Hello,

We sell and rent equipment to drain contractors. We want a push-in pipe milling robot: an air-driven cutter on 30 m of hose, a hose reel on a trolley, and a control case. Our customers clear deposits and reopen branches in house drains of 75 to 150 mm bore. We expect to take 150 sets a year.

The cutter must get round 90-degree bends of 160 mm radius in 100 mm pipe, and hold itself still in any of these bores. It has to cut all the way round, at any angle from straight ahead to square, and over at least 90 mm of pipe before it is set again. Please give us 500 W at the tool. Expect standing water, grease and grit.

The operator must see the cut and be free to stand 3 m from the trolley. He and the helper beside it must each be able to stop all motion. If the power fails, the cutter has to let go and come out with a pull of up to 500 N on the hose. Because we rent, any cutter must fit any hose and be changed on site.

On site there is a 230 V socket, of which you may use 150 W, and a compressor giving 10 bar and 750 l/min through claw couplings to DIN 3489, 42 mm between the claws. The whole set may weigh 70 kg. With its case shut, the trolley has to fit a van bay 1100 mm long, 600 mm wide and 1350 mm high. It will be bumped down steps, and somebody will stand on the low frame.

We can pay about 18,000 euros a set. We understand that you turn, mill, print, cut and form sheet, bend tube and weld in house, and buy castings, forgings, mouldings, rubber, gears, heat treatment, coatings and electronics from outside.

Regards

---

**What the pipe leaves me**

A 75 mm pipe with deposits leaves room for a body of about 60 mm. Inside that circle must go the hold, the feed, the rotation, the swivel, the cutting motor and all their lines, and the body must still fold in bends. So I make it a train of short stiff units with flexible ones between.

Three cases size it. The first is cutting: 0.4 N m on a burr of 18 mm radius is 22 N at its rim. The second is a feed of 400 N on a burr that stands square, its middle 155 mm off the axis: 62 N m. The third is the 500 N pull. For the trolley I take 3 g on steps and a 1000 N boot on a rail.

**Holding and feeding with rubber**

Jaws would have to travel from 30 to 75 mm radius. That is 45 mm, more than the body's own radius, so they would need telescopes or folding levers in the grit. A chloroprene bladder, 52 mm across and 471 mm between its ferrules, has no open joints. It works at 3 bar. Where no pipe backs it, a slack aramid knit comes taut at 160 mm and carries 0.3 MPa × 80 mm = 24 N/mm. Inside runs a wire-braided hose that carries the motor air, the push and the pull.

For the feed, a cylinder slim enough to leave room for the lines, say 25 mm bore, gives only 245 N at 5 bar. A nitrile sleeve of 50 mm bore gives 980 N and keeps the lines inside it. Its crossed cords make it grow in length, not in width. Spring and rubber take about 545 N at full stroke, so some 435 N remain.

The sleeve can't carry torque or end the stroke. A keyed rod in a bronze barrel does both, between two universal joints that let the body fold. It stops at 0 and 100 mm. Two 8 mm air tubes are coiled round it and take up the travel.

**Turning the head**

A 22 mm gear motor gives 2.2 N m at 14 rpm. Through 12 and 33 teeth, after losses, that becomes about 5.5 N m at 5 rpm. The burr's tip, fully bent, is 172 mm from the axis, where 5.5 N m are 32 N against the 22 N of cutting.

The hollow shaft runs in a 6905 ball bearing and a bush 54 mm behind it. The 62 N m put 62 / 0.054 = 1.15 kN on each; at the sleeve's peak of 900 N, nearly drawn in, it is 2.6 kN. The bearing's static rating is 4.5 kN. Gear friction holds the position and the operator steers by the picture, so I leave out brake and encoder.

**Bending an arm that carries an air hose**

A single hinge would kink the 12 mm motor hose, which bends to R43 at best. Four hinges of 22.5 degrees, 18 mm apart, lead it round about R45, and it lies level with the pins, where the arm keeps its length.

The hinges lie 11 mm off the middle of a rubber sleeve of 44 mm bore. At 8 bar, 1216 N × 11 mm = 13.4 N m. Fully bent, the rubber takes 4.9 and the return spring 3.4, which leaves about 5 N m. Stop pins under the hinges take the feed load. The hinges lie 6 mm above the body's axis, so it is 60 N m there, and 60 N m / 9.6 mm is 3.1 kN a side, or 7 kN at the peak of 900 N. So block and flanges are hardened 420, and the link plates are wear steel of 450 HB, whose trunnions then see 1035 MPa and yield at 1200.

The arm lies 5 mm below the body's axis. That keeps the camera on top of the head inside the 60 mm circle.

**The cutting motor**

A vane motor, 30 mm across, drives the burr directly and stalls without harm. At 0.4 N m and 15,000 rpm it gives 0.63 kW. Graphite-filled vanes need no oil, so a jet of inlet air can blow the camera's window clean. Non-return valves in the exhaust ports keep water out.

**Reel, trolley and case**

A stiff push hose wants to straighten. Wound on a core it would spring off, so it lies against the inside of a wire cage. Twelve turns hold 29.6 m, and the free end adds the rest.

With the valves on the frame, four air lines would have to pass the reel's axle. With motor valve and regulators on the drum, one air line and an eight-way slip ring are enough. The reel turns by hand, and a friction pad keeps it from unwinding.

The frame's legs, rails and braces are 28 × 1.5 mm stainless tube. A boot in the middle of a rail gives 1000 N × 582 mm / 4 = 146 N m, or 185 MPa, below the 210 MPa or so at which 304 yields. A 25 mm tube of the same wall would see 237 MPa; it is enough for the low cross tube, where 272 mm between the legs give 111. Landing together, each wheel takes up to 910 N, 62.5 mm outside its lug, which puts 72 MPa into the 20 mm axle; one wheel alone makes it 145.

The control case is a bought watertight one with two joysticks and a monitor. It has 5 m of cable and comes off by one knob. Each stop button opens two force-guided relays in series.

**Making 150 a year**

At this number and price I pay for no plastic mould or casting die. Most bodies and fittings of the cutter are turned and milled from 303, which cuts freely; shafts, pinion and chain block are 420, hardened and ground. Plates are laser-cut; rails, braces and cross tubes are notched with a hole saw in the jig, and the frame is TIG welded. Only the three sleeves need moulds; they are vulcanised round their cords on a mandrel. Case, wheels, bearings, valves, gear motor and camera are bought.

**Lines, assembly and service**

The supply hose holds motor air, three 4 mm tubes, an eight-core cable and a glass-fibre push rod. In the bladder, two tubes and a lead make three loose turns, which take up its shortening and give slack for assembly.

The cutter is built from the rotary housing forward to the burr, then backward through link, feed sleeve and bladder. Feed sleeve and bladder are each closed last, by swaged ferrules. To reach the lines again, a ferrule is cut off and renewed. The guide hook unscrews so that the drum can come out.

Hose and cutter join by a bayonet with a sixth of a turn. Its lugs and key pin seat are cut in one set-up, so all cutters match all hoses.

**Check against the brief**

- 75 to 150 mm bore: missed, because the hold can slip. The 60 mm body enters and the bladder spans the range. The grip, about 500 N expected, is to be tested, but it can't hold the 900 N that the feed gives at 5 bar when nearly drawn in. Before release, the driver board must sense the stroke and let the feed's pressure rise with it, from at most (400 + 50) / 980 × 5 bar = 2.3 bar drawn in, where spring and rubber take 50 N; if the grip proves weaker than 500 N, this limit drops with it. I still have to work out which sensor fits beside the lines coiled in the sleeve guide, how its signal gets back to the driver board, and what pressure each stroke allows; the model has neither the sensing nor the limit. Below about 85 mm the camera housing touches the wall before the burr and pushes the body off centre; it has to become flatter.
- 30 m of hose: met. How easily it pushes that far is to be tested.
- Bends: to be tested. The longest stiff part at full width is 162 mm, and the operator has to curl the arm into the bend. I expect R140 to pass in 100 mm pipe, but a 75 mm pipe needs about R250.
- All round, and straight to square: all round is met, with endless rotation. Square is missed at a closed wall: bent 90 degrees, the burr's tip stands 172 mm off the axis, and the widest pipe gives it 75. That takes a far shorter head and a tighter bend, which alone takes 42 mm now, or the buyer's word that a slanting first cut will do, which I still have to ask for. How far the head can swing into a branch of a narrow pipe is to be tested.
- 90 mm of pipe: met, 100 mm.
- 500 W at the tool: 0.63 kW worked out, to be tested.
- Air: coupling met; about 650 l/min expected, to be tested.
- 230 V and 150 W: met; motor, valves and monitor draw about 50 W.
- Seeing the cut: the camera turns and bends with the burr; how clean the jet keeps its window is to be tested.
- 3 m from the trolley: met; nearly 4 m of the cable is free.
- Two stops: fitted, one on the trolley and one in the case, but not shown to stop all motion. How long the burr runs on with the air left in the hose is to be tested. Meanwhile feed and arm spring back as their lines vent; if the burr still turns then, the motor line needs a vent at the cutter.
- Letting go without power: met, the regulators vent; how fast, through 30 m of 4 mm tube, is to be tested. The 500 N pull is to be tested at the crimped hose ends, and for whether it brings everything back round the bends.
- Any cutter on any hose, on site: met, with one key for the locking screw.
- Water, grease and grit: to be tested; the cone has a port for a leak test.
- 70 kg: met, 62 kg.
- Van bay: met; 900 mm over drum and wheels, about 970 with the cable's loop, 512 wide and 1193 high. The cable's spare loops aren't drawn, and need a hook within that. The cutter, 1.23 m long, has no holder on the trolley and travels apart.
- Steps and boots: met for the wheel axle, the low rails and the cross tube; the rest of the trolley is to be tested on steps.
- 18,000 euros: not costed yet, which must be done before release. The hand-turned reel, the bought case, the single air way and the missing encoders serve it.

Two more weaknesses stay open. Part bent, the arm is soft and folds further under 50 to 80 N of feed, so the operator then cuts by swivel and rotation. Pushed straight ahead with more than about 160 to 220 N, the body leans on the pipe wall. Either the driver board must keep the feed below these forces, or the arm needs a lock and the body a front guide; none of it is in the model.

design.py (build123d, millimetres) builds the pieces and their assembly, and ends with product, the parts list, where each made piece names the folder of its shop programs. Its other words: bodies: what moves as one, the first standing still; joins: how the copies of a body hold; joints: a tree, each at 0 in the pose drawn; stops: copies that meet at the end of a range; couples: gears, screws, belts and cables; followers: pushed along until they touch; springs: their two ends; cables: drawn only; order: each copy with the way it comes from, and how far; show: about six seconds of the product at work; pushed: stays until it is moved on; yearly: how many are made in a year; spec: the ratings, loads, sizes and flows of such a product; drives: what moves each axis; tools: tool points with their payload. Part 1 of 6:

FILE: design.py
"""Push-in pipe milling robot: air-driven cutter, 30 m hose reel on a trolley, and control case."""
import math
from collections import namedtuple
from functools import cache

from build123d import *


# ---- Cutter, outside. A station (_AT) is measured along the axis from the rear end of the hose ferrule.
BODY_D = 60
BLADDER_D = 52
ARM_D = 50
ARM_DROP = 5  # the arm lies below the body's axis, which keeps the camera inside the body's circle
HEAD_D = 49
NOSE_D = 36
BURR_D = 36
SMALL_SPIGOT, SMALL_NECK = 41, 46  # metal under a sleeve's end, and the rubber over it
LARGE_SPIGOT, LARGE_NECK = 50, 56
FERRULE_L, FERRULE_WALL, FERRULE_LIP = 25, 1.5, 2
HOSE_D, HOSE_BORE = 25, 17
HOSE_FERRULE_L, JOINT_FERRULE_L, TAIL_L = 26, 50, 24
CONE_AT, CONE_L, CONE_NOSE_D, CONE_NOSE_L = HOSE_FERRULE_L, 34, 48, 3
RING_AT, RING_L, RING_LIP = 60.5, 24.5, 5.5
PLUG_AT = 72
BLADDER_AT = 103
MIDDLE_AT = 599
FEED_AT = 638
HOUSING_AT, HOUSING_L = 978, 42
COLLAR_AT = 1020.5
ARM_AT, ARM_L = 1040, 74
HEAD_AT, HEAD_L = 1140, 55
BURR_AT = 1209

# ---- Bayonet and lines
SOCKET_AT, SOCKET_THREAD, SOCKET_CUP, SOCKET_NECK, SOCKET_FLANGE_D = 50, 40, 12, 42, 47
LUG_D, LUG_FLAT, LUG_L, LUG_TURN = 54, 23.4, 6, 60
LUG_PLAY, LUG_CORNER, LUG_RAMP, RING_PLAY = 0.3, 4.5, (1, 0.4), 0.05  # the ramp, across and along, draws the faces onto their seals
RING_PIN_D, RING_PIN_L, RING_PIN_R, RING_PIN_ANGLE = 4, 10, 24.5, 180
LOCK_AT, LOCK_ANGLE, LOCK_FLOOR = 81.5, 110, 21.8
PLUG_WEB = 20
PORT_R = 13
CLAMP_PORT, FEED_PORT, SWIVEL_PORT, LEAD_PORT = 180, 65, -65, 0
KEY_PIN_R, KEY_PIN_ANGLE = 18, 125
INSERT_D, INSERT_L = 8, 10
CORE_D, CORE_BORE, AIR_BORE = 17, 10, 8.5  # the bladder's spine: a wire-braided hose that carries the motor air, the push and the pull
CORE_THREAD, CORE_PITCH, CORE_THREAD_L, CORE_END_D, CORE_END_L, CORE_SEAT = 16, 1.5, 8, 20, 28, 8
AIR_TUBE, AIR_THREAD_L, AIR_FITTING_D, AIR_FITTING_L = 8, 6, 13, 17  # two tubes 8 x 6 carry the motor air past the feed link, in push-in fittings G1/8
BULKHEAD_AIR_PORTS = [(-3.5, way * 6.75) for way in (1, -1)]
MIDDLE_WEB, MIDDLE_PORT_R, MIDDLE_AIR_PORTS = 34, 15, (130, -130)
BRANCH_D, BRANCH_SLANT, BRANCH_START = 6, 36, 3.4  # from the core's port to each fitting

# ---- Feed link
STROKE = 100
LINK_FOOT_D, LINK_FOOT_L, LINK_FOOT_SEAT, LINK_SCREW_R, LINK_SCREW_GRIP = 16, 30, 7, 3.6, 7
CARDAN_D, CARDAN_L, CARDAN_BORE, CARDAN_HUB, CROSS_PIN_D = 16, 40, 8, 11, 3  # universal joints DIN 808
BARREL_D, BARREL_L, BARREL_SEAT, ROD_D, ROD_L = 20, 149, 10, 14, 138
ANCHOR_BACK, ANCHOR_T, ANCHOR_ARM_W, ROD_HEAD_T = 15, 4, 10, 3
GUIDE_D, GUIDE_BORE = 49, 47
JOINT_SPRING_D, JOINT_SPRING_BORE, JOINT_SPRING_L = 25, 15.5, 33  # polyurethane, stretched onto the joint
KEY_W, KEY_L, KEY_BACK, KEYWAY_FLOOR, KEY_PLAY = 5, 25, 16, 4, 0.1  # parallel keys DIN 6885
SPRING_D, SPRING_WIRE, SPRING_COILS, SPRING_FREE = 26, 2.5, 33, 97
BRIDGE_D, BRIDGE_T, BRIDGE_POST_L, BRIDGE_POST_R, BRIDGE_POST_ANGLES = 48, 4, 50, 19, (70, 180, -70)
MIDDLE_FACE = MIDDLE_AT + MIDDLE_WEB
LINK_FOOT_AT = MIDDLE_FACE - LINK_FOOT_SEAT
LINK_AT = LINK_FOOT_AT + LINK_FOOT_L
BARREL_AT = LINK_AT + CARDAN_L - BARREL_SEAT
ROD_HEAD_AT = BARREL_AT + BARREL_L
ROD_AT = ROD_HEAD_AT - ROD_L
GUIDE_AT, GUIDE_L = BARREL_AT + ANCHOR_BACK, BARREL_L - ANCHOR_BACK
SPRING_AT, SPRING_L = GUIDE_AT + ANCHOR_T, GUIDE_L - ANCHOR_T
BRIDGE_AT = ROD_HEAD_AT + ROD_HEAD_T + CARDAN_L

# ---- Rotation
BULKHEAD_AT = BRIDGE_AT + BRIDGE_T + BRIDGE_POST_L
BULKHEAD_L, BULKHEAD_WALL, GEAR_ROOM_D, AIR_ROOM_Z = 51, 29.5, 21.5, 12
MODULE, PINION_TEETH, WHEEL_TEETH, TOOTH_SHIFT, BACKLASH = 0.6, 12, 33, 0.35, 0.05
GEAR_CENTRES = MODULE * (PINION_TEETH + WHEEL_TEETH) / 2
TEETH_AT, TEETH_W = 962, 15  # flanks bear 1130 MPa at the rated torque, 1290 at the current limit
MOTOR_D, MOTOR_L, MOTOR_PCD, MOTOR_BOSS, MOTOR_SUNK = 22, 60, 17, 9, 8
MOTOR_AT = BULKHEAD_AT + MOTOR_SUNK
PINION_AT, PINION_HUB_D, PINION_HUB_L = MOTOR_AT + 2.5, 9.5, 12.5
PINION_BUSH, NOSE_BUSH, NOSE_BUSH_FLAT = (10, 12, 6), (4, 9.96, 5.5), 2.9  # bore, outside, length
PINION_JOURNAL_L, PINION_NOSE_L, PINION_NECK = 6.5, 6, 5.8
PINION_JOURNAL, NOSE_JOURNAL = PINION_BUSH[0] - 0.04, NOSE_BUSH[0] - 0.04
SHAFT_AT, SHAFT_D, SHAFT_BORE, SHAFT_NECK_D = 947, 25, 8, 17.5
TAIL_BUSH = (12, 14, 10)  # bore, outside, length
TAIL_JOURNAL = TAIL_BUSH[0] - 0.03
SLIP_RING_AT, SLIP_RING_L, SLIP_RING_BORE, SLIP_RING_D = 983.5, 6, 21, 37
THRUST_AT, THRUST_D, THRUST_T, THRUST_PLAY = 992.2, 35, 1, 0.1
BEARING_AT, BEARING_D, BEARING_W = 1006, 42, 9  # 6905, 54 ahead of the tail bush: the rated feed on the bent arm puts 1.2 kN on each, the peak 2.6
BEARING_SEAT, SHAFT_FIT = BEARING_D - 0.02, SHAFT_D - 0.02  # N7 and g6: the load turns with the shaft
SEAL_LEAD_IN = (0.36, 1)  # across and along
GALLERY_AT, GALLERY_R = 999.5, 22
LAND_D, LAND_AT, SEAL_D = 42, 1015.5, 48
SEAL_GRIP = 0.1  # of a lip seal in its bore
FLANGE_D, FLANGE_T = 56, 5
TIE_R, TIE_ANGLES = 21.8, (50, 140, -140, -50)
LEAD_HOLE, SWIVEL_HOLE = (-2.5, 6.9), (-6.5, -4.5)  # along the shaft, beside its bore

# ---- Swivel chain
SWIVEL, PIN_D, PIN_PITCH, PIN_COUNT = 90, 6, 18, 4
CHAIN_RISE, CHAIN_R, CHAIN_TOP, CHANNEL_W, PLATE_T, CHAIN_PLAY = 11, 5.6, 4.6, 14, 3, 0.1
STOP_R, STOP_PLAY, FORK_D = 9.6, 0.1, 40  # a stop pin lies under each hinge. 60 N m, the rated feed on the bent arm, are 3.1 kN a side:
TRUNNION_D, STOP_HOLE_D = PIN_D - 0.04, PIN_D - 0.02  # 180 MPa of bearing and 460 of bending, on wear steel of 450 HB that yields at 1200
PIN_GRIP = 0.03  # of a dowel pin in its reamed hole
ARM_HOSE_D, ARM_PORT_D, HOSE_SEAT_D, HOSE_SEAT_L, HOSE_NIPPLE_L = 12, 7, 13.75, 5, 8  # the motor hose lies level with the pins, where the arm keeps its length
ARM_BORE = 44
ARM_NECK, ARM_SQUEEZE, BEAD_D, BEAD_L, INNER_BEAD_D = 45, 0.85, 48, 3, 38.5
ARM_SPRING_D, ARM_SPRING_WIRE, ARM_SPRING_COILS, ARM_SPRING_FREE, ARM_SPRING_DROP = 19, 2.2, 21, 72, 22  # free length inside its loops; wound shut with 25 N
HOOK_SLOT, HOOK_SLOT_DEEP, ANCHOR_PIN_D, ANCHOR_PIN_L, ANCHOR_DEEP = (19.5, 6), 11, 3, 16, 7
HOOK_REACH = ANCHOR_DEEP + ANCHOR_PIN_D / 2  # hooked, the spring is 91 long and pulls 70 N, 1.5 N m; fully bent 153 N, 3.4 N m
CHAIN_STEP = SWIVEL / PIN_COUNT
BLOCK_W = CHANNEL_W + 2 * PLATE_T
CHAIN_W = BLOCK_W + 2 * (CHAIN_PLAY + PLATE_T)
CHEEK_SIDES = (CHANNEL_W / 2, -BLOCK_W / 2)
ARM_SPRING_X = CHAIN_RISE - ARM_SPRING_DROP
END_REACH = (ARM_L - (PIN_COUNT - 1) * PIN_PITCH) / 2
PINS_AT = [ARM_AT + END_REACH + k * PIN_PITCH for k in range(PIN_COUNT)]
ARM_FLANGE_AT = COLLAR_AT + FLANGE_T
HEAD_FLANGE_AT, HEAD_FLANGE_L, HEAD_WEB, HEAD_SEAT_D = ARM_AT + ARM_L, 42, 12, 38

# ---- Air vane motor
STACK_AT, STACK_D, REAR_PLATE_T, CYLINDER_L, FRONT_PLATE_T = 1127, 30, 9.5, 42, 10.5
STACK_PLAY = 0.02  # of plates and cylinder in their bore, and of the head on its flange
CYLINDER_BORE, ECCENTRIC, ROTOR_D, ROTOR_PLAY = 24.22, 1.55, 21, (0.12, 0.06)  # the feed pushes the rotor toward the wider, rear gap
REAR_BEARING, FRONT_BEARING = (6, 15, 5), (10, 26, 8)  # 696 and 6000: bore, outside, width; the front one takes the feed
BEARING_CAP_D, BEARING_CAP_T, BEARING_CAP_SEAT, REAR_BEARING_Z = 16.9, 1.5, 17, 2
REAR_JOURNAL, FRONT_JOURNAL = REAR_BEARING[0] + 0.007, FRONT_BEARING[0] + 0.01  # m5
VANES, VANE_T, VANE_H, SLOT_W, SLOT_FLOOR = 4, 2, 6.1, 2.1, 4.3
SLOT_SAW_D, SLOT_RUN_OUT = 40, 10  # the slots' floors rise over this length, and leave the rotor outside its collar, where the front plate shuts them
VANE_ANGLES = [45 + k * 360 / VANES for k in range(VANES)]
INLET_ANGLE, INLET_FLAT, INLET_L, PLATE_FLAT = 45, 12.3, 28, 11
EXHAUST_D, EXHAUST_AT, EXHAUST_ANGLES = 4.5, 1161, range(180, 301, 30)  # the last ones vent the chambers as they close
EXHAUST_THREAD, EXHAUST_VALVE_L, EXHAUST_SUNK = 8, 5.5, 0.5  # a non-return valve M8x1 in each
JET_D, JET_ANGLE, JET_AT = 1.2, 18, 1162.5
JET_VALVE_D, JET_VALVE_L, JET_VALVE_SUNK = 2.5, 6, 2  # a non-return valve in the jet's mouth
SPINDLE_D, NOSE_SEAL_D, NOSE_SEAL_W, NOSE_SEAL_SEAT = 12, 18, 3, 5.5  # the seal goes in from behind, and the motor's air presses it onto its shoulder
STARTER_R, STARTER_END, STARTER_W, STARTER_DEEP = 5.3, 120, 2, 1
SPINDLE_LOCK_AT, SPINDLE_LOCK_D = 1197.9, 2.5
CYLINDER_AT = STACK_AT + REAR_PLATE_T
FRONT_PLATE_AT = CYLINDER_AT + CYLINDER_L
CAP_AT, CAP_THREAD = FRONT_PLATE_AT + FRONT_PLATE_T, 32
TOOL_THREAD, TOOL_THREAD_L = 8, 11  # M8 tool seat
POD_RISE, POD_D, POD_L, POD_CONE, POD_SEAT = 24.5, 20, 16, 14, 21
CAMERA_D, CAMERA_L, CAMERA_RISE = 9, 10, 27.5
LEAD_AT, LEAD_FLOOR, LEAD_W, LEAD_ASIDE = 1143.5, 16.6, 2.5, 7.5

# ---- Trolley: x from the front legs to the rear, y away from the side housing, z up
TROLLEY_TURN = 55
CUTTER_ORIGIN = (-702, -800, BODY_D / 2)
HALF_W, WHEELBASE = 150, 610
TUBE_D, CROSS_D, TUBE_WALL, SPACER_WALL = 28, 25, 1.5, 2
FOOT_H, RAIL_Z, LEG_TOP = 16, 62, 280
KNEE_Z, KNEE_R, LOWER_SLOPE, LOWER_L, SWEEP_R, UPPER_SLOPE, UPPER_L = 135, 150, 65, 537, 1000, 45, 640
TOP_TUBE_ALONG = 395
BRACE_Z, BRACE_SLOPES, BRACE_R, BRACE_END_Z = 412, (18, 41), 1100, 137
AXLE_X, AXLE_D, WHEEL_D, WHEEL_W, WHEEL_Y, WHEEL_HUB = 652, 20, 260, 85, 212.5, (-44, 32)
LUG_T, SHEET_T, SOFT_GRIP = 4, 3, 0.8  # soft feet and grips are stretched by 3%
GRIP_L, GRIP_D, GRIP_TURN = 155, 36, 28
STRUT_FOOT, STRUT_TOP, STRUT_W = (125, RAIL_Z), (238, 380), 28
AIR_Y, AIR_Z, VALVE_X, FILTER_X, ELBOW_X = -203, 212, 194, 254, 384
CLAW_GAP, CLAW_D, FILTER_SPACER_L = 42, 63, 10  # DIN 3489; the spacers give the hose's coupling room to turn
EYE, EYE_R, EYE_LEG, EYE_TURN = (277.3, -127, 720), 26, 30, -55
GATE_D, GATE_H = 14, 10
HOOK_LUG_T, HOOK_TAB_T, HOOK_SCREW_X, HOOK_SCREW_Z = 5, 4, (313, 329), 689  # behind the near tube
G_HALF, G_3_8, G_1_8 = (20.955, 1.814), (16.662, 1.337), (9.728, 0.907)  # pipe threads: diameter, pitch

# ---- Reel and side housing: origin on the reel's axis, x to the rear, y up, z toward the side housing
REEL_X, REEL_Z = 305, 478
WALL_Z = HALF_W + TUBE_D / 2
CAGE_ROD, HOOP_R, HOOP_Z, HOOP_BEND, HOOPS, SPOKE_R = 8, 418, 106, 15, 8, 165
CAGE_RING_R, CAGE_RING_Z, SET_DOWN = 320, 123, 0.04  # crossed rods sink into each other at their weld
COIL_PITCH, COIL_TURNS = 24.9, (8, 3, 1)
DISC_R, NEAR_DISC_Z, NEAR_DISC_T = 205, 80, 2
FAR_DISC_Z = -HOOP_Z + CAGE_ROD / 2
DECK_Z = FAR_DISC_Z + SHEET_T
POST_D, POST_R, POST_ANGLES = 12, 192, (10, 100, 190, 280)
REEL_AXLE_D, UNION_THREAD = 25, 16
MANIFOLD_D, MANIFOLD_L, HUB_D, HUB_L, HUB_BOLT_R = 80, 50, 64, 28, 24
REGULATOR_ANGLES, MAIN_VALVE_ANGLE, VALVE_R = (215, 252, 310), 170, 140
HOSE_BLOCK, HOSE_BLOCK_ANGLE, HOSE_BLOCK_R = (60, 40), 50, 135
UNIT_BOLTS, UNIT_TURN, UNIT_FLANGE = 99, 60, 14  # UCFL205
STAY_R, STAY_L, UNIT_SIDE = 48, 40, UNIT_TURN - 90
BRAKE_R, BRAKE_DISC_D, BRAKE_PLATE_T = 52, 136, 5
COVER_CORNERS = [(-150, -43, 55), (55, 255, 55), (253, 2, 400), (346, -254, 70)]  # x, y, radius
COVER_POSTS = [(-68, -21), (58, 165), (247, -142)]
BAND_W, BAND_T, BAND_INSET, SEAM_GAP, SEAM_ALONG = 82, 1.5, 3, 0.4, 100
COVER_Z = BAND_W + 2  # the posts hold the cover this far out, on its seal
GAUGE_ALONG, LAMPS_ALONG, START_ALONG, STOP_ALONG, LAMP_PITCH = 92, 146, 182, 234, 22
SWITCH_ALONG, SWITCH_CUT, SWITCH_DEEP, INLET_ALONG, INLET_DEEP = 108, (21.5, 44.5), 32, 156, 24  # mains breaker and inlet
DUMP_VALVE, DUMP_W, PORT_Z, EARTH_STUD = (178, -87), 36, 45, (95, 118)
DUMP_INLET_X, DUMP_OUTLET, UNION_PORT_TURN, SUPPLY_TUBE = -43.5, (-18, 50), 10, 16
BOARD_SIZE, BOARD_HOLES, BOARD_T, STANDOFF_L = (80, 56), (72, 48), 1.6, 10
DRIVER_BOX, BOX_SCREWS, BOX_WALL, BOX_LID_H = (104, 72, 42), (92, 60), 2.5, 6

# ---- Control case: origin in the middle of its floor
Leg = namedtuple("Leg", "root splay width radius angle foot")  # foot: across and along the straight part, the arc that sits on the tube
TRAY_Z, TRAY_FRONT, TRAY_WAIST = 1000, 320, 90
FRONT_LEG = Leg((372, 118), 15, 72, 25, 90, [(10, 186), (23, 172.7), (36, 160)])
REAR_LEG = Leg((480, 96), -52, 24, 90, 48, [(-12, 25.3), (0, 18.6), (12, 20.4)])
MOUNT_D, MOUNT_T, MOUNT_BOLTS = 140, 15, [(35, 35), (35, -35)]
MOUNT_NOSE, MOUNT_NOSE_W, MOUNT_NOSE_T, MOUNT_CORNER, MOUNT_EDGE = (-156, -30), 100, 28, 30, 12
KNOB_D, KNOB_H, KNOB_THREAD, KNOB_STUD = 32, 23, 8, 30
CASE_X, CASE_RIM, CASE_BODY, CASE_H, CASE_WALL, CASE_R = 348, (280, 378), (258, 356), 120, 4, 30
LID_H, LID_OPEN, HINGE, LATCH_Y = 55, 100, (145, 122), 110
DESK, DESK_Z, DESK_SCREWS, PLATE_SHEET = (246, 344), 110, (210, 308), 2
STICKS, CASE_STOP, DIMMER = [(-25, 70), (-25, -70)], (-107, -104), (-35, 0)  # the stop stands in front of the shut lid's monitor
SCREEN, MONITOR_PLATE, MONITOR_SCREWS, MONITOR_Z = (146, 232), (208, 320), (172, 292), 42
CLIP_W, CLIP_T, CLIP_R, CLIP_AT = 26, 2, 3, (-151, 35)
CLIP_PATH, CLIP_HOLES = [(27, 0), (0, 0), (0, 49), (18, 49)], [(22, 6.5), (22, -6.5)]

# ---- Frames of reference
TROLLEY = Rot(0, 0, TROLLEY_TURN)
CUTTER = Location(Plane(CUTTER_ORIGIN, x_dir=(0, 0, 1), z_dir=(1, 0, 0)))  # x up, z forward
ARM = CUTTER * Pos(-ARM_DROP, 0, 0)
CHAIN = ARM * Location(Plane((CHAIN_RISE, 0, 0), x_dir=(0, 0, 1), z_dir=(0, 1, 0)))
NEAR, FAR = (TROLLEY * Pos(0, y, 0) * Rot(90, 0, 0) for y in (-HALF_W, HALF_W))
REEL = TROLLEY * Pos(REEL_X, 0, REEL_Z) * Rot(90, 0, 0)
WALL = REEL * Pos(0, 0, WALL_Z)
INSIDE = WALL * Pos(0, 0, SHEET_T)
DECK = REEL * Pos(0, 0, DECK_Z)
AIR = TROLLEY * Pos(0, AIR_Y, AIR_Z)
HOOK = TROLLEY * Pos(EYE) * Rot(0, 0, EYE_TURN) * Rot(90, 0, 0)
CASE = TROLLEY * Pos(CASE_X, 0, TRAY_Z + SHEET_T + MOUNT_T)
DESK_TOP = CASE * Pos(0, 0, DESK_Z + PLATE_SHEET)
LID = CASE * Pos(HINGE[0], 0, HINGE[1]) * Rot(0, LID_OPEN, 0) * Pos(-HINGE[0], 0, CASE_H - HINGE[1])
FLIP = Rot(180, 0, 0)
UP, DOWN = (0, 0, 1), (0, 0, -1)
ON_FLOOR = (Align.CENTER, Align.CENTER, Align.MIN)
HANGING = (Align.CENTER, Align.CENTER, Align.MAX)


# ---- Sketches and features that many pieces share
COARSE = {2: 0.4, 2.5: 0.45, 3: 0.5, 4: 0.7, 5: 0.8, 6: 1, 8: 1.25, 10: 1.5}
Bore = namedtuple("Bore", "at along d depth flat ream sink tap tap_depth pitch", defaults=(False, False, 0, 0, 0, 0))


def polar(r, angle, z=0):
    return (r * math.cos(math.radians(angle)), r * math.sin(math.radians(angle)), z)


def tapped(at, along, d, length, depth=None, pitch=None):
    pitch = pitch or COARSE[d]
    return Bore(at, along, round((d - pitch) * 20) / 20, depth or length + 3 * pitch, tap=d, tap_depth=length, pitch=pitch)


def through_thread(at, along, d, length, pitch=None):
    pitch = pitch or COARSE[d]
    return tapped(at, along, d, length + 2 * pitch, length + 3.5 * pitch, pitch)


def mouth(hole, sunk=0):
    """Where a screw or fitting seats in a hole, with z pointing out of it."""
    return Location(Plane(hole.at, z_dir=-Vector(hole.along))) * Pos(0, 0, -sunk)


def drill(*holes):
    for hole in holes:
        with Locations(mouth(hole)):
            Cylinder(hole.d / 2, hole.depth, align=HANGING, mode=Mode.SUBTRACT)
            if hole.tap:
                Cylinder(hole.tap / 2, hole.tap_depth, align=HANGING, mode=Mode.SUBTRACT)
            if hole.sink:
                Cone(hole.d / 2, hole.sink / 2, (hole.sink - hole.d) / 2, align=HANGING, mode=Mode.SUBTRACT)
            if not hole.flat:
                with Locations((0, 0, -hole.depth)):
                    Cone(0, hole.d / 2, 0.3 * hole.d, align=HANGING, mode=Mode.SUBTRACT)


def corners_in(outside, inside=None):
    """Half of a round piece as (radius, z). Rows are (diameter, z) or (diameter, z, chamfer), both lists with z rising."""
    inside = inside or [(0, outside[0][1]), (0, outside[-1][1])]
    rows = [*outside, *inside[::-1]]
    spots = [Vector(row[0] / 2, row[1]) for row in rows]
    corners = []
    for k, (row, spot) in enumerate(zip(rows, spots)):
        beside = (spots[k - 1], spots[(k + 1) % len(spots)])
        corners += [spot + (other - spot).normalized() * row[2] for other in beside] if len(row) > 2 else [spot]
    return [(corner.X, corner.Y) for corner in corners]


def half_section(outside, inside=None):
    return Face(Wire.make_polygon([(r, 0, z) for r, z in corners_in(outside, inside)]))


def groove(d, root, middle, width):
    return [(d, middle - width / 2), (root, middle - width / 2), (root, middle + width / 2), (d, middle + width / 2)]


def barbs(d, start, count=3):
    """Grooves into which the swaged rubber flows."""
    return [row for k in range(count) for row in groove(d, d - 1, start + 5 + 6 * k, 2)]


def disc(d):
    return Face(Wire.make_circle(d / 2))


def ring(d, bore):
    return Face(Wire.make_circle(d / 2), [Wire.make_circle(bore / 2)])


def bent_line(points, radii):
    with BuildLine() as line:
        Polyline(*points)
        for point, radius in zip(points[1:-1], radii):
            fillet(line.vertices().sort_by_distance(Vector(point))[0], radius)
    return Wire(line.edges())


def across(path, face):
    return Plane(path @ 0, z_dir=path % 0) * face


def rounded(corners):
    """A face from (x, y, corner radius) rows."""
    with BuildSketch() as sketch:
        Polygon(*[corner[:2] for corner in corners], align=None)
        for x, y, radius in corners:
            if radius:
                fillet(sketch.vertices().sort_by_distance((x, y, 0))[0], radius)
    face = sketch.face()
    return face if face.normal_at().Z > 0 else -face


def gear_face(teeth, shift):
    """Involute spur gear, 20 degrees, with a tooth on +x."""
    pitch_r, angle = MODULE * teeth / 2, math.radians(20)
    base, tip, root = pitch_r * math.cos(angle), pitch_r + MODULE * (1 + shift), pitch_r - MODULE * (1.25 - shift)
    involute = lambda a: math.tan(a) - a
    half = (MODULE * (math.pi / 2 + 2 * shift * math.tan(angle)) - BACKLASH) / (2 * pitch_r) + involute(angle)
    flank = [(r, math.degrees(half - involute(math.acos(min(base / r, 1))))) for r in (root, (root + tip) / 2, tip)]
    edges = []
    for k in range(teeth):
        turn, step = 360 * k / teeth, 360 / teeth
        rising, falling = [polar(r, turn - a) for r, a in flank], [polar(r, turn + a) for r, a in flank[::-1]]
        edges += [Edge.make_three_point_arc(*rising), Edge.make_line(rising[-1], falling[0]), Edge.make_three_point_arc(*falling)]
        edges.append(Edge.make_line(falling[-1], polar(root, turn + step - flank[0][1])))
    return Face(Wire(edges))


def gear_tip(teeth, shift):
    return MODULE * (teeth + 2 + 2 * shift)


def corners_of(size, z=0):
    return [(i * size[0] / 2, j * size[1] / 2, z) for i in (-1, 1) for j in (-1, 1)]


def sawn_tube(d, wall, length):
    with BuildPart() as tube:
        extrude(ring(d, d - 2 * wall), length)
    return tube.part


# ---- Hose end and bayonet
def make_hose_ferrule():  # drawn as sawn; swaging closes it by 1.5 mm
    return sawn_tube(HOSE_D + 2 * FERRULE_WALL, FERRULE_WALL, HOSE_FERRULE_L)


def make_joint_ferrule():
    return sawn_tube(HOSE_D + 2 * FERRULE_WALL, FERRULE_WALL, JOINT_FERRULE_L)


TAIL_BORE, JOINER_COLLAR = 13, 2


def make_hose_joiner():
    end = JOINER_COLLAR + TAIL_L
    rear = [(HOSE_BORE, -TAIL_L, 0.8), *barbs(HOSE_BORE, -TAIL_L), (HOSE_BORE, 0)]
    collar = [(HOSE_D + 2 * FERRULE_WALL, 0), (HOSE_D + 2 * FERRULE_WALL, JOINER_COLLAR)]
    front = [(HOSE_BORE, JOINER_COLLAR), *barbs(HOSE_BORE, JOINER_COLLAR + 2), (HOSE_BORE, end, 0.8)]
    with BuildPart() as joiner:
        revolve(half_section(rear + collar + front, [(TAIL_BORE, -TAIL_L), (TAIL_BORE, end)]), Axis.Z)
    return joiner.part


TAIL_THREAD, TAIL_THREAD_L, TAIL_COLLAR_D, TAIL_COLLAR_L, TAIL_FLATS = 24, 12, 33, 8, 30


def make_hose_tail():  # holds the hose's other end in the hose block
    thread = [(TAIL_THREAD, -TAIL_THREAD_L, 1), *groove(TAIL_THREAD, TAIL_THREAD - 2.3, -2.65 / 2, 2.65)[:3]]
    collar = [(TAIL_COLLAR_D, 0, 0.5), (TAIL_COLLAR_D, TAIL_COLLAR_L, 0.5)]
    tail = [(HOSE_BORE, TAIL_COLLAR_L), *barbs(HOSE_BORE, TAIL_COLLAR_L + 2), (HOSE_BORE, TAIL_COLLAR_L + TAIL_L, 0.8)]
    with BuildPart() as fitting:
        revolve(half_section(thread + collar + tail, [(TAIL_BORE, -TAIL_THREAD_L), (TAIL_BORE, TAIL_COLLAR_L + TAIL_L)]), Axis.Z)
        with PolarLocations(TAIL_FLATS / 2, 2):  # for the spanner
            Box(TAIL_COLLAR_D, TAIL_COLLAR_D, TAIL_COLLAR_L, align=(Align.MIN, Align.CENTER, Align.MIN), mode=Mode.SUBTRACT)
    return fitting.part


CONE_THREAD_Z = SOCKET_AT - CONE_AT - 1
WATER_PORT = through_thread(polar(22, 120, 12), polar(-1, 120), 4, 11)  # for the leak test under water; plugged


def make_cone():
    rim, room = CONE_L - CONE_NOSE_L, SOCKET_THREAD - 4
    outside = [(HOSE_BORE, -TAIL_L, 0.8), *barbs(HOSE_BORE, -TAIL_L), (HOSE_BORE, 0), (HOSE_D + 2 * FERRULE_WALL, 0), (BODY_D, rim - 1), (BODY_D, rim, 0.3), (CONE_NOSE_D, rim), (CONE_NOSE_D, CONE_L, 0.3)]
    inside = [(TAIL_BORE, -TAIL_L), (TAIL_BORE, 0), (room, CONE_THREAD_Z - 4), (room, CONE_THREAD_Z - 2), (SOCKET_THREAD + 0.6, CONE_THREAD_Z - 2),
              (SOCKET_THREAD + 0.6, CONE_THREAD_Z), (SOCKET_THREAD, CONE_THREAD_Z), (SOCKET_THREAD, CONE_L)]
    with BuildPart() as cone:
        revolve(half_section(outside, inside), Axis.Z)
        drill(WATER_PORT)
    return cone.part


def lug_face(play):
    """Three lugs: a disc with three flats."""
    with BuildSketch() as sketch:
        Circle(LUG_D / 2 + play)
        RegularPolygon(LUG_FLAT + play, 3, major_radius=False, mode=Mode.INTERSECT)
    return sketch.face()


SOCKET_L, SOCKET_SEAT, SOCKET_FLANGE_Z = PLUG_AT - SOCKET_AT, CONE_AT + CONE_L - SOCKET_AT, RING_AT + RING_LIP - SOCKET_AT
SOCKET_PORTS = [tapped(polar(PORT_R, a, SOCKET_CUP), UP, 3, 4, 11) for a in (CLAMP_PORT, FEED_PORT, SWIVEL_PORT)]
SOCKET_HOLES = [Bore(polar(PORT_R, LEAD_PORT, SOCKET_L), DOWN, INSERT_D + 0.1, 11), Bore(polar(KEY_PIN_R, KEY_PIN_ANGLE, SOCKET_L), DOWN, 3.2, 5)]


def ring_pin_slot():
    """Its ends stop the ring, locked and open."""
    arc = Wire([Edge.make_three_point_arc(*[polar(RING_PIN_R, RING_PIN_ANGLE + LUG_TURN * k / 2) for k in range(3)])])
    return Face(arc.offset_2d(RING_PIN_D / 2 + 0.1))


def make_bayonet_socket():  # its flange keeps the ring on the hose
    outside = [(SOCKET_THREAD, 0, 0.7), *groove(SOCKET_THREAD, SOCKET_THREAD - 1.6, SOCKET_SEAT - 1, 2)[:3], (SOCKET_NECK, SOCKET_SEAT), (SOCKET_NECK, SOCKET_FLANGE_Z),
               (SOCKET_FLANGE_D, SOCKET_FLANGE_Z), (SOCKET_FLANGE_D, SOCKET_L, 0.5)]
    with BuildPart() as socket:
        revolve(half_section(outside, [(35, 0, 0.5), (35, SOCKET_CUP), (AIR_BORE, SOCKET_CUP), (AIR_BORE, SOCKET_L)]), Axis.Z)
        extrude(Pos(0, 0, SOCKET_FLANGE_Z) * ring_pin_slot(), SOCKET_L - SOCKET_FLANGE_Z, dir=UP, mode=Mode.SUBTRACT)
        drill(*SOCKET_PORTS, *SOCKET_HOLES)
    return socket.part


RING_CLAW_Z = PLUG_AT + LUG_L + RING_PLAY - RING_AT
RING_LOCK = through_thread(polar(BODY_D / 2, LOCK_ANGLE, LOCK_AT - RING_AT), polar(-1, LOCK_ANGLE), 4, 6)
RING_PIN_HOLE = Bore(polar(RING_PIN_R, RING_PIN_ANGLE, RING_LIP), DOWN, RING_PIN_D - PIN_GRIP, RING_LIP + 1, ream=True)


def ring_window():
    face = lug_face(LUG_PLAY)
    return Rot(0, 0, LUG_TURN) * face.fillet_2d(LUG_CORNER, face.vertices())


def make_bayonet_ring():  # turns without a thread; the plug's lugs enter its window, and a sixth of a turn, up to its stop, takes its claws behind them
    lip, room, neck = SOCKET_NECK + 0.2, LUG_D + 2 * LUG_PLAY + 0.2, 2 * LUG_FLAT
    inside = [(lip, 0, 0.3), (lip, RING_LIP), (room, RING_LIP), (room, RING_CLAW_Z), (neck, RING_CLAW_Z), (neck, RING_L)]
    with BuildPart() as grip:  # knurled outside
        revolve(half_section([(BODY_D, 0, 1), (BODY_D, RING_L, 0.5)], inside), Axis.Z)
        extrude(Pos(0, 0, RING_CLAW_Z) * ring_window(), RING_L - RING_CLAW_Z, dir=UP, mode=Mode.SUBTRACT)
        drill(RING_LOCK, RING_PIN_HOLE)
    return grip.part


def air_port(at, along, depth):
    return tapped(at, along, G_1_8[0], AIR_THREAD_L + 1.5, depth, G_1_8[1])


def core_port(z, along, depth):
    return tapped((0, 0, z), along, CORE_THREAD, CORE_THREAD_L + 2.5, depth, CORE_PITCH)._replace(flat=True)


PLUG_L = BLADDER_AT + FERRULE_L - PLUG_AT
PORT_SEAT = 1.1  # for a 1.5 cord, which is still squeezed by nearly a quarter with the ring's play
PLUG_PORTS = [tapped(polar(PORT_R, a, PLUG_WEB), DOWN, 3, 4, 10) for a in (FEED_PORT, SWIVEL_PORT)]
PLUG_CORE = core_port(PLUG_WEB, DOWN, 13)
PLUG_HOLES = [*[Bore(polar(PORT_R, a), UP, 6, PORT_SEAT, flat=True) for a in (CLAMP_PORT, FEED_PORT, SWIVEL_PORT)],
              *[Bore(polar(PORT_R, a), UP, 2.5, 11) for a in (CLAMP_PORT, FEED_PORT, SWIVEL_PORT)],
              Bore(polar(PORT_R, LEAD_PORT), UP, INSERT_D + 0.1, INSERT_L, flat=True), Bore(polar(PORT_R, LEAD_PORT), UP, 4.2, PLUG_WEB + 0.5),
              Bore(polar(KEY_PIN_R, KEY_PIN_ANGLE), UP, 3 - PIN_GRIP, 7.5, ream=True), Bore(polar(PORT_R, CLAMP_PORT, PLUG_WEB), DOWN, 2.5, 10)]
PLUG_NECK = 2 * LUG_FLAT - 0.2
PLUG_LOCK = Bore(polar(PLUG_NECK / 2, LOCK_ANGLE, LOCK_AT - PLUG_AT), polar(-1, LOCK_ANGLE), 4.2, PLUG_NECK / 2 - LOCK_FLOOR + 0.5)  # takes the ring's screw, which finds it only with the ring on its stop


def make_bayonet_plug():  # the key pin times its lugs to the ring, so any cutter fits any hose
    shoulder, spigot = RING_AT + RING_L + 0.2 - PLUG_AT, BLADDER_AT - PLUG_AT
    lugs = [(LUG_D, 0, 0.5), (LUG_D, LUG_L - LUG_RAMP[1]), (LUG_D - 2 * LUG_RAMP[0], LUG_L), (PLUG_NECK, LUG_L), (PLUG_NECK, shoulder)]
    outside = [*lugs, (BODY_D - 1, shoulder), (BODY_D - 1, shoulder + 4), (SMALL_NECK + 2 * FERRULE_WALL, spigot), (SMALL_SPIGOT, spigot), *barbs(SMALL_SPIGOT, spigot + 2), (SMALL_SPIGOT, PLUG_L, 1)]
    with BuildPart() as plug:
        revolve(half_section(outside, [(13, 0), (13, PORT_SEAT), (AIR_BORE, PORT_SEAT), (AIR_BORE, PLUG_WEB), (35, PLUG_WEB), (35, PLUG_L, 0.5)]), Axis.Z)
        extrude(disc(BODY_D) - lug_face(0), LUG_L, dir=UP, mode=Mode.SUBTRACT)
        drill(PLUG_CORE, *PLUG_PORTS, *PLUG_HOLES, PLUG_LOCK)
    return plug.part


# ---- Sleeves: rubber of 40 Shore A, vulcanised on a mandrel round a carcass of aramid cord. The drives' figures hold only for this soft compound: shear modulus 0.53 MPa at most
def ferrule(spigot, neck):  # drawn as turned; swaging closes it by 1.6 mm and squeezes the rubber by a third
    with BuildPart() as collar:
        outside = [(neck + 2 * FERRULE_WALL, 0, 0.3), (neck + 2 * FERRULE_WALL, FERRULE_L, 0.3)]
        revolve(half_section(outside, [(spigot, 0, 0.3), (spigot, FERRULE_LIP), (neck, FERRULE_LIP), (neck, FERRULE_L, 0.5)]), Axis.Z)
    return collar.part


@cache
def make_small_ferrule():
    return ferrule(SMALL_SPIGOT, SMALL_NECK)


@cache
def make_large_ferrule():
    return ferrule(LARGE_SPIGOT, LARGE_NECK)


NECK_L = FERRULE_L - FERRULE_LIP
BLADDER_L = MIDDLE_AT + FERRULE_L - BLADDER_AT - 2 * FERRULE_LIP
FEED_SLEEVE_L = HOUSING_AT - FEED_AT - 2 * FERRULE_LIP
ARM_HEEL, ARM_TOE = ARM_FLANGE_AT - ARM_AT, HEAD_AT - FERRULE_LIP - ARM_AT  # the arm sleeve's ends, from its rear shoulder
BLADDER_LIMIT, CARCASS_COVER = 160, 2
BLADDER_BORE, FEED_SLEEVE_BORE = [(SMALL_SPIGOT, 0), (SMALL_SPIGOT, BLADDER_L)], [(LARGE_SPIGOT, 0), (LARGE_SPIGOT, FEED_SLEEVE_L)]
ARM_SLEEVE_BORE = [(SMALL_SPIGOT, ARM_HEEL), (SMALL_SPIGOT, 1), (ARM_BORE, 4), (ARM_BORE, ARM_TOE - NECK_L - 4), (SMALL_SPIGOT, ARM_TOE - NECK_L - 1),
                   (SMALL_SPIGOT, ARM_TOE - BEAD_L), (INNER_BEAD_D, ARM_TOE - BEAD_L), (INNER_BEAD_D, ARM_TOE)]
Ply = namedtuple("Ply", "d thickness length")
BLADDER_CORDS, BLADDER_KNIT = (Ply(d, 0.5, BLADDER_L - CARCASS_COVER) for d in (43.5, 44.5))
FEED_CORDS = Ply(54, 1, FEED_SLEEVE_L - CARCASS_COVER)
ARM_CORDS = Ply(47.6, 0.5, ARM_TOE - NECK_L - CARCASS_COVER)


def make_ply(ply):
    return sawn_tube(ply.d, ply.thickness, ply.length)


def sleeve(d, neck, inside, plies, rear=None):
    length, rear = inside[-1][1], rear or [(neck, 0), (neck, NECK_L)]
    outside = [*rear, (d, rear[-1][1], 0.6), (d, length - NECK_L, 0.6), (neck, length - NECK_L), (neck, length)]
    carcass = [make_ply(ply) for ply in plies]
    with BuildPart() as rubber:
        revolve(half_section(outside, inside), Axis.Z)
        add(carcass, mode=Mode.SUBTRACT)
    return rubber.part


# Air swells the bladder against pipes of 75 to 150 mm bore and shortens it by up to 58. Its cords run lengthwise, from ferrule to ferrule; over them lies the slack knit,
# which comes taut at BLADDER_LIMIT and bears the 3 bar, 24 N/mm, where no pipe backs it. The chloroprene is then stretched by 280%, and breaks at 650.
def make_bladder():
    return sleeve(BLADDER_D, SMALL_NECK, BLADDER_BORE, [BLADDER_CORDS, BLADDER_KNIT])


def make_feed_sleeve():  # its two plies of cord cross at 80 degrees to the axis: air makes it longer, and not wider
    return sleeve(BODY_D, LARGE_NECK, FEED_SLEEVE_BORE, [FEED_CORDS])


def make_arm_sleeve():  # its cords run round it, and let it grow only on the side away from the chain; each end has a bead that can't pass its grip
    return sleeve(ARM_D, SMALL_NECK, ARM_SLEEVE_BORE, [ARM_CORDS], [(BEAD_D, ARM_HEEL), (BEAD_D, ARM_HEEL + BEAD_L), (ARM_NECK, ARM_HEEL + BEAD_L), (ARM_NECK, 0)])


# ---- Middle bulkhead and feed link: the link carries torque and pull, and no air
MIDDLE_L = FEED_AT + FERRULE_L - MIDDLE_AT
MIDDLE_CORE = core_port(0, UP, MIDDLE_WEB - LINK_FOOT_SEAT - LINK_SCREW_GRIP)  # the link's screws stand on its floor
MIDDLE_AIR = [air_port(polar(MIDDLE_PORT_R, a, MIDDLE_WEB), DOWN, 13) for a in MIDDLE_AIR_PORTS]
BRANCH_OUT, BRANCH_ON = math.sin(math.radians(BRANCH_SLANT)), math.cos(math.radians(BRANCH_SLANT))
MIDDLE_BRANCHES = [Bore(polar(-BRANCH_START, a), polar(BRANCH_OUT, a, BRANCH_ON), BRANCH_D, (BRANCH_START + MIDDLE_PORT_R - 0.5) / BRANCH_OUT) for a in MIDDLE_AIR_PORTS]
MIDDLE_PORTS = [*[tapped(polar(MIDDLE_PORT_R, a), UP, 3, 4, 20) for a in (FEED_PORT, SWIVEL_PORT)], tapped(polar(MIDDLE_PORT_R, SWIVEL_PORT, MIDDLE_WEB), DOWN, 3, 4, 15)]
LINK_SCREWS = [Bore((way * LINK_SCREW_R, 0, MIDDLE_CORE.depth), UP, 4.2, LINK_SCREW_GRIP + 0.5) for way in (1, -1)]
MIDDLE_HOLES = [Bore(polar(MIDDLE_PORT_R, FEED_PORT, MIDDLE_WEB), DOWN, 2.5, 15), Bore(polar(MIDDLE_PORT_R, LEAD_PORT), UP, 5, MIDDLE_WEB - INSERT_L + 0.5),
                Bore(polar(MIDDLE_PORT_R, LEAD_PORT, MIDDLE_WEB), DOWN, INSERT_D + 0.1, INSERT_L, flat=True), *LINK_SCREWS]  # the feedthrough parts clamp air from feed air


def make_middle_bulkhead():
    large = FEED_AT - MIDDLE_AT
    outside = [(SMALL_SPIGOT, 0, 1), *barbs(SMALL_SPIGOT, 0), (SMALL_SPIGOT, FERRULE_L), (SMALL_NECK + 2 * FERRULE_WALL, FERRULE_L), (BODY_D - 1, large - 3),
               (BODY_D - 1, large, 0.3), (LARGE_SPIGOT, large), *barbs(LARGE_SPIGOT, large + 2), (LARGE_SPIGOT, MIDDLE_L, 1)]
    floor = MIDDLE_WEB - LINK_FOOT_SEAT
    inside = [(0, 0), (0, floor), (LINK_FOOT_D, floor), (LINK_FOOT_D, MIDDLE_WEB, 0.5), (44, MIDDLE_WEB), (44, MIDDLE_L, 0.5)]
    with BuildPart() as bulkhead:
        revolve(half_section(outside, inside), Axis.Z)
        drill(MIDDLE_CORE, *MIDDLE_AIR, *MIDDLE_BRANCHES, *MIDDLE_PORTS, *MIDDLE_HOLES)
    return bulkhead.part


SPIGOT_D, SPIGOT_L, CROSS_PIN_Z = CARDAN_BORE - 0.04, CARDAN_HUB - 0.5, CARDAN_HUB / 2
FACE_SEAL_DEEP = 1.15  # of the groove for a 1.5 cord


def cross_hole(d, z, size=CROSS_PIN_D):
    return Bore((d / 2, 0, z), (-1, 0, 0), size, d + 1)


LINK_FOOT_HOLES = [tapped((*hole.at[:2], 0), UP, 4, 10.5) for hole in LINK_SCREWS]
LINK_FOOT_PIN = cross_hole(SPIGOT_D, LINK_FOOT_L + CROSS_PIN_Z)


def make_link_foot():  # is screwed home from behind, once the lines are connected and the sleeve is closed
    d = LINK_FOOT_D - 0.1
    with BuildPart() as foot:
        revolve(half_section([(d, 0, 0.5), *groove(d, 13.6, LINK_FOOT_SEAT / 2, 2), (d, LINK_FOOT_L, 0.5), (SPIGOT_D, LINK_FOOT_L), (SPIGOT_D, LINK_FOOT_L + SPIGOT_L, 0.5)]), Axis.Z)
        drill(*LINK_FOOT_HOLES, LINK_FOOT_PIN)
    return foot.part


KEY_SEATS = [Plane((0, way * (KEYWAY_FLOOR + KEY_PLAY), BARREL_L - KEY_BACK), x_dir=UP, z_dir=(0, way, 0)) for way in (1, -1)]
KEY_SLOT_W, KEYWAY_W = KEY_W + 0.06, KEY_W + KEY_PLAY
KEYWAY_END = ROD_L - KEY_BACK - (KEY_L - KEY_W) / 2 - STROKE + 0.03  # middle of the round end, which stops the stroke
ROD_PLAY, BARREL_SOCKET_D, BARREL_SOCKET_L = 0.06, CARDAN_D + 0.05, BARREL_SEAT + 3
BARREL_HOLES = [cross_hole(BARREL_D, BARREL_SEAT - CROSS_PIN_Z), cross_hole(BARREL_D, BARREL_SEAT + 1.5, 2.5)]  # pin and vent
ROD_PIN = cross_hole(SPIGOT_D, ROD_L + ROD_HEAD_T + CROSS_PIN_Z)


def make_link_barrel():
    inside = [(BARREL_SOCKET_D, 0, 0.4), (BARREL_SOCKET_D, BARREL_SOCKET_L), (ROD_D, BARREL_SOCKET_L, 0.5), (ROD_D, BARREL_L)]
    with BuildPart() as barrel:
        revolve(half_section([(BARREL_D, 0), (BARREL_D, BARREL_L)], inside), Axis.Z)
        for seat in KEY_SEATS:
            with BuildSketch(seat):
                SlotCenterToCenter(KEY_L - KEY_W, KEY_SLOT_W)
            extrude(amount=BARREL_D, mode=Mode.SUBTRACT)
        drill(*BARREL_HOLES)
    return barrel.part


def make_link_rod():
    d = ROD_D - ROD_PLAY
    with BuildPart() as rod:
        revolve(half_section([(d, 0, 0.5), (d, ROD_L, 0.5), (SPIGOT_D, ROD_L), (SPIGOT_D, ROD_L + ROD_HEAD_T + SPIGOT_L, 0.5)]), Axis.Z)
        for way in (1, -1):  # the keyways stop twist; the bronze keys bear 14 MPa at the motor's current limit
            with BuildSketch(Plane((0, way * KEYWAY_FLOOR, ROD_L), x_dir=UP, z_dir=(0, way, 0))):
                SlotCenterToCenter(2 * (ROD_L - KEYWAY_END), KEYWAY_W)
            extrude(amount=ROD_D, mode=Mode.SUBTRACT)
        drill(ROD_PIN)
    return rod.part


HOOK_R, HOOK_HOLE_D, BRAZE_GAP = (SPRING_D - SPRING_WIRE) / 2, SPRING_WIRE + 0.5, 0.1
ROD_HEAD_BORE = Bore((0, 0, ROD_HEAD_T), DOWN, CARDAN_BORE, ROD_HEAD_T + 2, ream=True)

def make_spring_anchor():  # its three arms carry the sleeve guide, and the lines pass between them
    with BuildPart() as anchor:
        with BuildSketch() as star:
            Circle(SPRING_D / 2)
            with PolarLocations(GUIDE_BORE / 4, 3, start_angle=60):
                Rectangle(GUIDE_BORE / 2, ANCHOR_ARM_W)
            fillet([v for v in star.vertices() if Vector(v).length < SPRING_D / 2 + 1], 2)
            Circle((GUIDE_BORE - BRAZE_GAP) / 2, mode=Mode.INTERSECT)
            Circle((BARREL_D + BRAZE_GAP) / 2, mode=Mode.SUBTRACT)
            with Locations((-SPRING_D / 2 - 0.5, 0)):
                Circle(HOOK_HOLE_D / 2, mode=Mode.SUBTRACT)  # takes the spring's hook
        extrude(amount=ANCHOR_T)
    return anchor.part


def make_sleeve_guide():  # keeps the feed sleeve straight on the link; the rubber slides on it in silicone grease, and the lines coil inside it
    with BuildPart() as guide:
        revolve(half_section([(GUIDE_D, 0, 0.4), (GUIDE_D, GUIDE_L, 0.4)], [(GUIDE_BORE, 0), (GUIDE_BORE, GUIDE_L)]), Axis.Z)
    return guide.part


def make_rod_head():
    with BuildPart() as head:
        with BuildSketch() as outline:
            Circle(SPRING_D / 2)
            with Locations((HOOK_R, 0)):
                Circle(3.5)
            fillet([v for v in outline.vertices() if abs(v.Y) > 1], 2)
            Circle(CARDAN_BORE / 2, mode=Mode.SUBTRACT)
            with Locations((HOOK_R, 0)):
                Circle(HOOK_HOLE_D / 2, mode=Mode.SUBTRACT)  # takes the spring's hook
        extrude(amount=ROD_HEAD_T)
    return head.part


def make_return_spring():
    return sawn_tube(SPRING_D, SPRING_WIRE, SPRING_L)


# It grips both hubs of the front joint and centres it, so that link and head push as one strut; a bend of the pipe folds it, and it springs back
def make_joint_spring():  # seated on the rod head, it ends short of the front cross pin
    with BuildPart() as spring:
        extrude(ring(JOINT_SPRING_D, JOINT_SPRING_BORE), JOINT_SPRING_L)
        with Locations((HOOK_R, 0, 0)):  # a nick for the return spring's hook
            Box(HOOK_R, HOOK_HOLE_D, HOOK_HOLE_D, align=ON_FLOOR, mode=Mode.SUBTRACT)
    return spring.part


BRIDGE_POSTS = [polar(BRIDGE_POST_R, a) for a in BRIDGE_POST_ANGLES]
BRIDGE_FLAT, BRIDGE_FLAT_ANGLES = 15.7, (125, -125)  # the lines pass here
BRIDGE_HOLES = [Bore((GEAR_CENTRES, 0, BRIDGE_T), DOWN, MOTOR_BOSS + 0.2, BRIDGE_T + 0.5), *[Bore((x, y, BRIDGE_T), DOWN, 5.3, BRIDGE_T + 0.5) for x, y, _ in BRIDGE_POSTS]]
BRIDGE_PIN = cross_hole(SPIGOT_D, -CROSS_PIN_Z)


# From this plate to the collar's end the body is stiff for 162: it passes square bends of R140 and more in a pipe of 100, and of R250 in one of 75
def make_bridge_plate():  # with its three posts it cages the gear motor, so that the body bends behind it
    with BuildPart() as bridge:
        revolve(half_section([(SPIGOT_D, -SPIGOT_L, 0.5), (SPIGOT_D, 0), (BRIDGE_D, 0, 0.3), (BRIDGE_D, BRIDGE_T, 0.3)]), Axis.Z)
        with Locations(*[Rot(0, 0, a) * Pos(BRIDGE_FLAT, 0, 0) for a in BRIDGE_FLAT_ANGLES]):
            Box(BRIDGE_D, BRIDGE_D, BRIDGE_T, align=(Align.MIN, Align.CENTER, Align.MIN), mode=Mode.SUBTRACT)
        drill(*BRIDGE_HOLES, BRIDGE_PIN)
    return bridge.part


# ---- Rotation unit
GALLERY_ANGLE, STATOR_ANGLE = -90, 100
STATOR_LEAD = polar(16, STATOR_ANGLE)
BULKHEAD_AIR = [air_port((x, y, 0), UP, SHAFT_AT - BULKHEAD_AT)._replace(flat=True) for x, y in BULKHEAD_AIR_PORTS]
BULKHEAD_PORT = tapped(polar(GALLERY_R, GALLERY_ANGLE), UP, 3, 4, 23)
MOTOR_POCKET_D, PINION_SEAT, MOTOR_GRIP, BUSH_Z = MOTOR_D + 0.4, PINION_AT + PINION_BUSH[2] - MOTOR_AT, 17, BULKHEAD_WALL - TAIL_BUSH[2]
MOTOR_SEAT = (GEAR_CENTRES, 0, MOTOR_SUNK)
MOTOR_SCREWS = [Bore((GEAR_CENTRES, way * MOTOR_PCD / 2, BULKHEAD_L), DOWN, 4.2, BULKHEAD_L - MOTOR_SUNK - MOTOR_GRIP, flat=True) for way in (1, -1)]
PINION_SEATS = [Bore(MOTOR_SEAT, UP, 12.1, 2.2, flat=True), Bore(MOTOR_SEAT, UP, PINION_BUSH[1], PINION_SEAT, ream=True, flat=True), Bore(MOTOR_SEAT, UP, PINION_BUSH[0], BULKHEAD_L - MOTOR_SUNK + 1, ream=True)]
BULKHEAD_REAR = [Bore(STATOR_LEAD, UP, 4.8, BULKHEAD_L / 2 + 0.5), *[Bore((*hole.at[:2], MOTOR_SUNK), UP, 2.4, MOTOR_GRIP + 0.5) for hole in MOTOR_SCREWS],
                 *[Bore(polar(TIE_R, a), UP, 3.4, BULKHEAD_L / 2 + 0.5) for a in TIE_ANGLES], *[tapped(p, UP, 5, 9.5) for p in BRIDGE_POSTS]]
BULKHEAD_FRONT = [*MOTOR_SCREWS, *[Bore(polar(TIE_R, a, BULKHEAD_L), DOWN, 3.4, BULKHEAD_L / 2 + 0.5) for a in TIE_ANGLES],
                  Bore((*STATOR_LEAD[:2], BULKHEAD_L), DOWN, 4.8, BULKHEAD_L / 2 + 0.5), Bore(polar(GALLERY_R, GALLERY_ANGLE, BULKHEAD_L), DOWN, 3, 28)]
BULKHEAD_BLANK = ([(LARGE_SPIGOT, 0, 0.4), *barbs(LARGE_SPIGOT, HOUSING_AT - BULKHEAD_AT - FERRULE_L), (LARGE_SPIGOT, BULKHEAD_L, 0.5)],
                  [(0, 0), (0, AIR_ROOM_Z), (TAIL_BUSH[0] + 0.1, AIR_ROOM_Z), (TAIL_BUSH[0] + 0.1, BUSH_Z, 0.3), (TAIL_BUSH[1], BUSH_Z), (TAIL_BUSH[1], BULKHEAD_WALL, 0.4),
                   (GEAR_ROOM_D, BULKHEAD_WALL), (GEAR_ROOM_D, BULKHEAD_L, 0.4)])


def motor_pocket():
    """Open to the outside."""
    return Pos(GEAR_CENTRES + MOTOR_D / 2, 0) * SlotCenterToCenter(MOTOR_D, MOTOR_POCKET_D, mode=Mode.PRIVATE).face()


def make_drive_bulkhead():
    pocket = motor_pocket()
    with BuildPart() as bulkhead:
        revolve(half_section(*BULKHEAD_BLANK), Axis.Z)
        extrude(pocket, MOTOR_SUNK, dir=UP, mode=Mode.SUBTRACT)
        drill(*BULKHEAD_AIR, BULKHEAD_PORT, *PINION_SEATS, *BULKHEAD_REAR, *BULKHEAD_FRONT)
        drill(Bore(MOTOR_SEAT, UP, PINION_BUSH[1] - 0.3, PINION_SEAT + 0.5, flat=True))  # room in front of the reamer
    return bulkhead.part


HOUSING_PILOT, GALLERY_SEALS = BULKHEAD_AT + BULKHEAD_L - HOUSING_AT, (GALLERY_AT - 3.7, GALLERY_AT + 3.7)
HOUSING_SEAL_D, HOUSING_SEAL_W, PASSAGE_SEAT = 52.3, 2, 0.8  # O-ring 50 x 1.5; the ferrule's lip closes the groove
HOUSING_HOLES = [*[tapped(polar(TIE_R, a, HOUSING_PILOT), UP, 3, 10.5) for a in TIE_ANGLES],
                 Bore(polar(GALLERY_R, GALLERY_ANGLE, HOUSING_PILOT), UP, 5, PASSAGE_SEAT, flat=True), Bore(polar(GALLERY_R, GALLERY_ANGLE, HOUSING_PILOT), UP, 3, 18)]
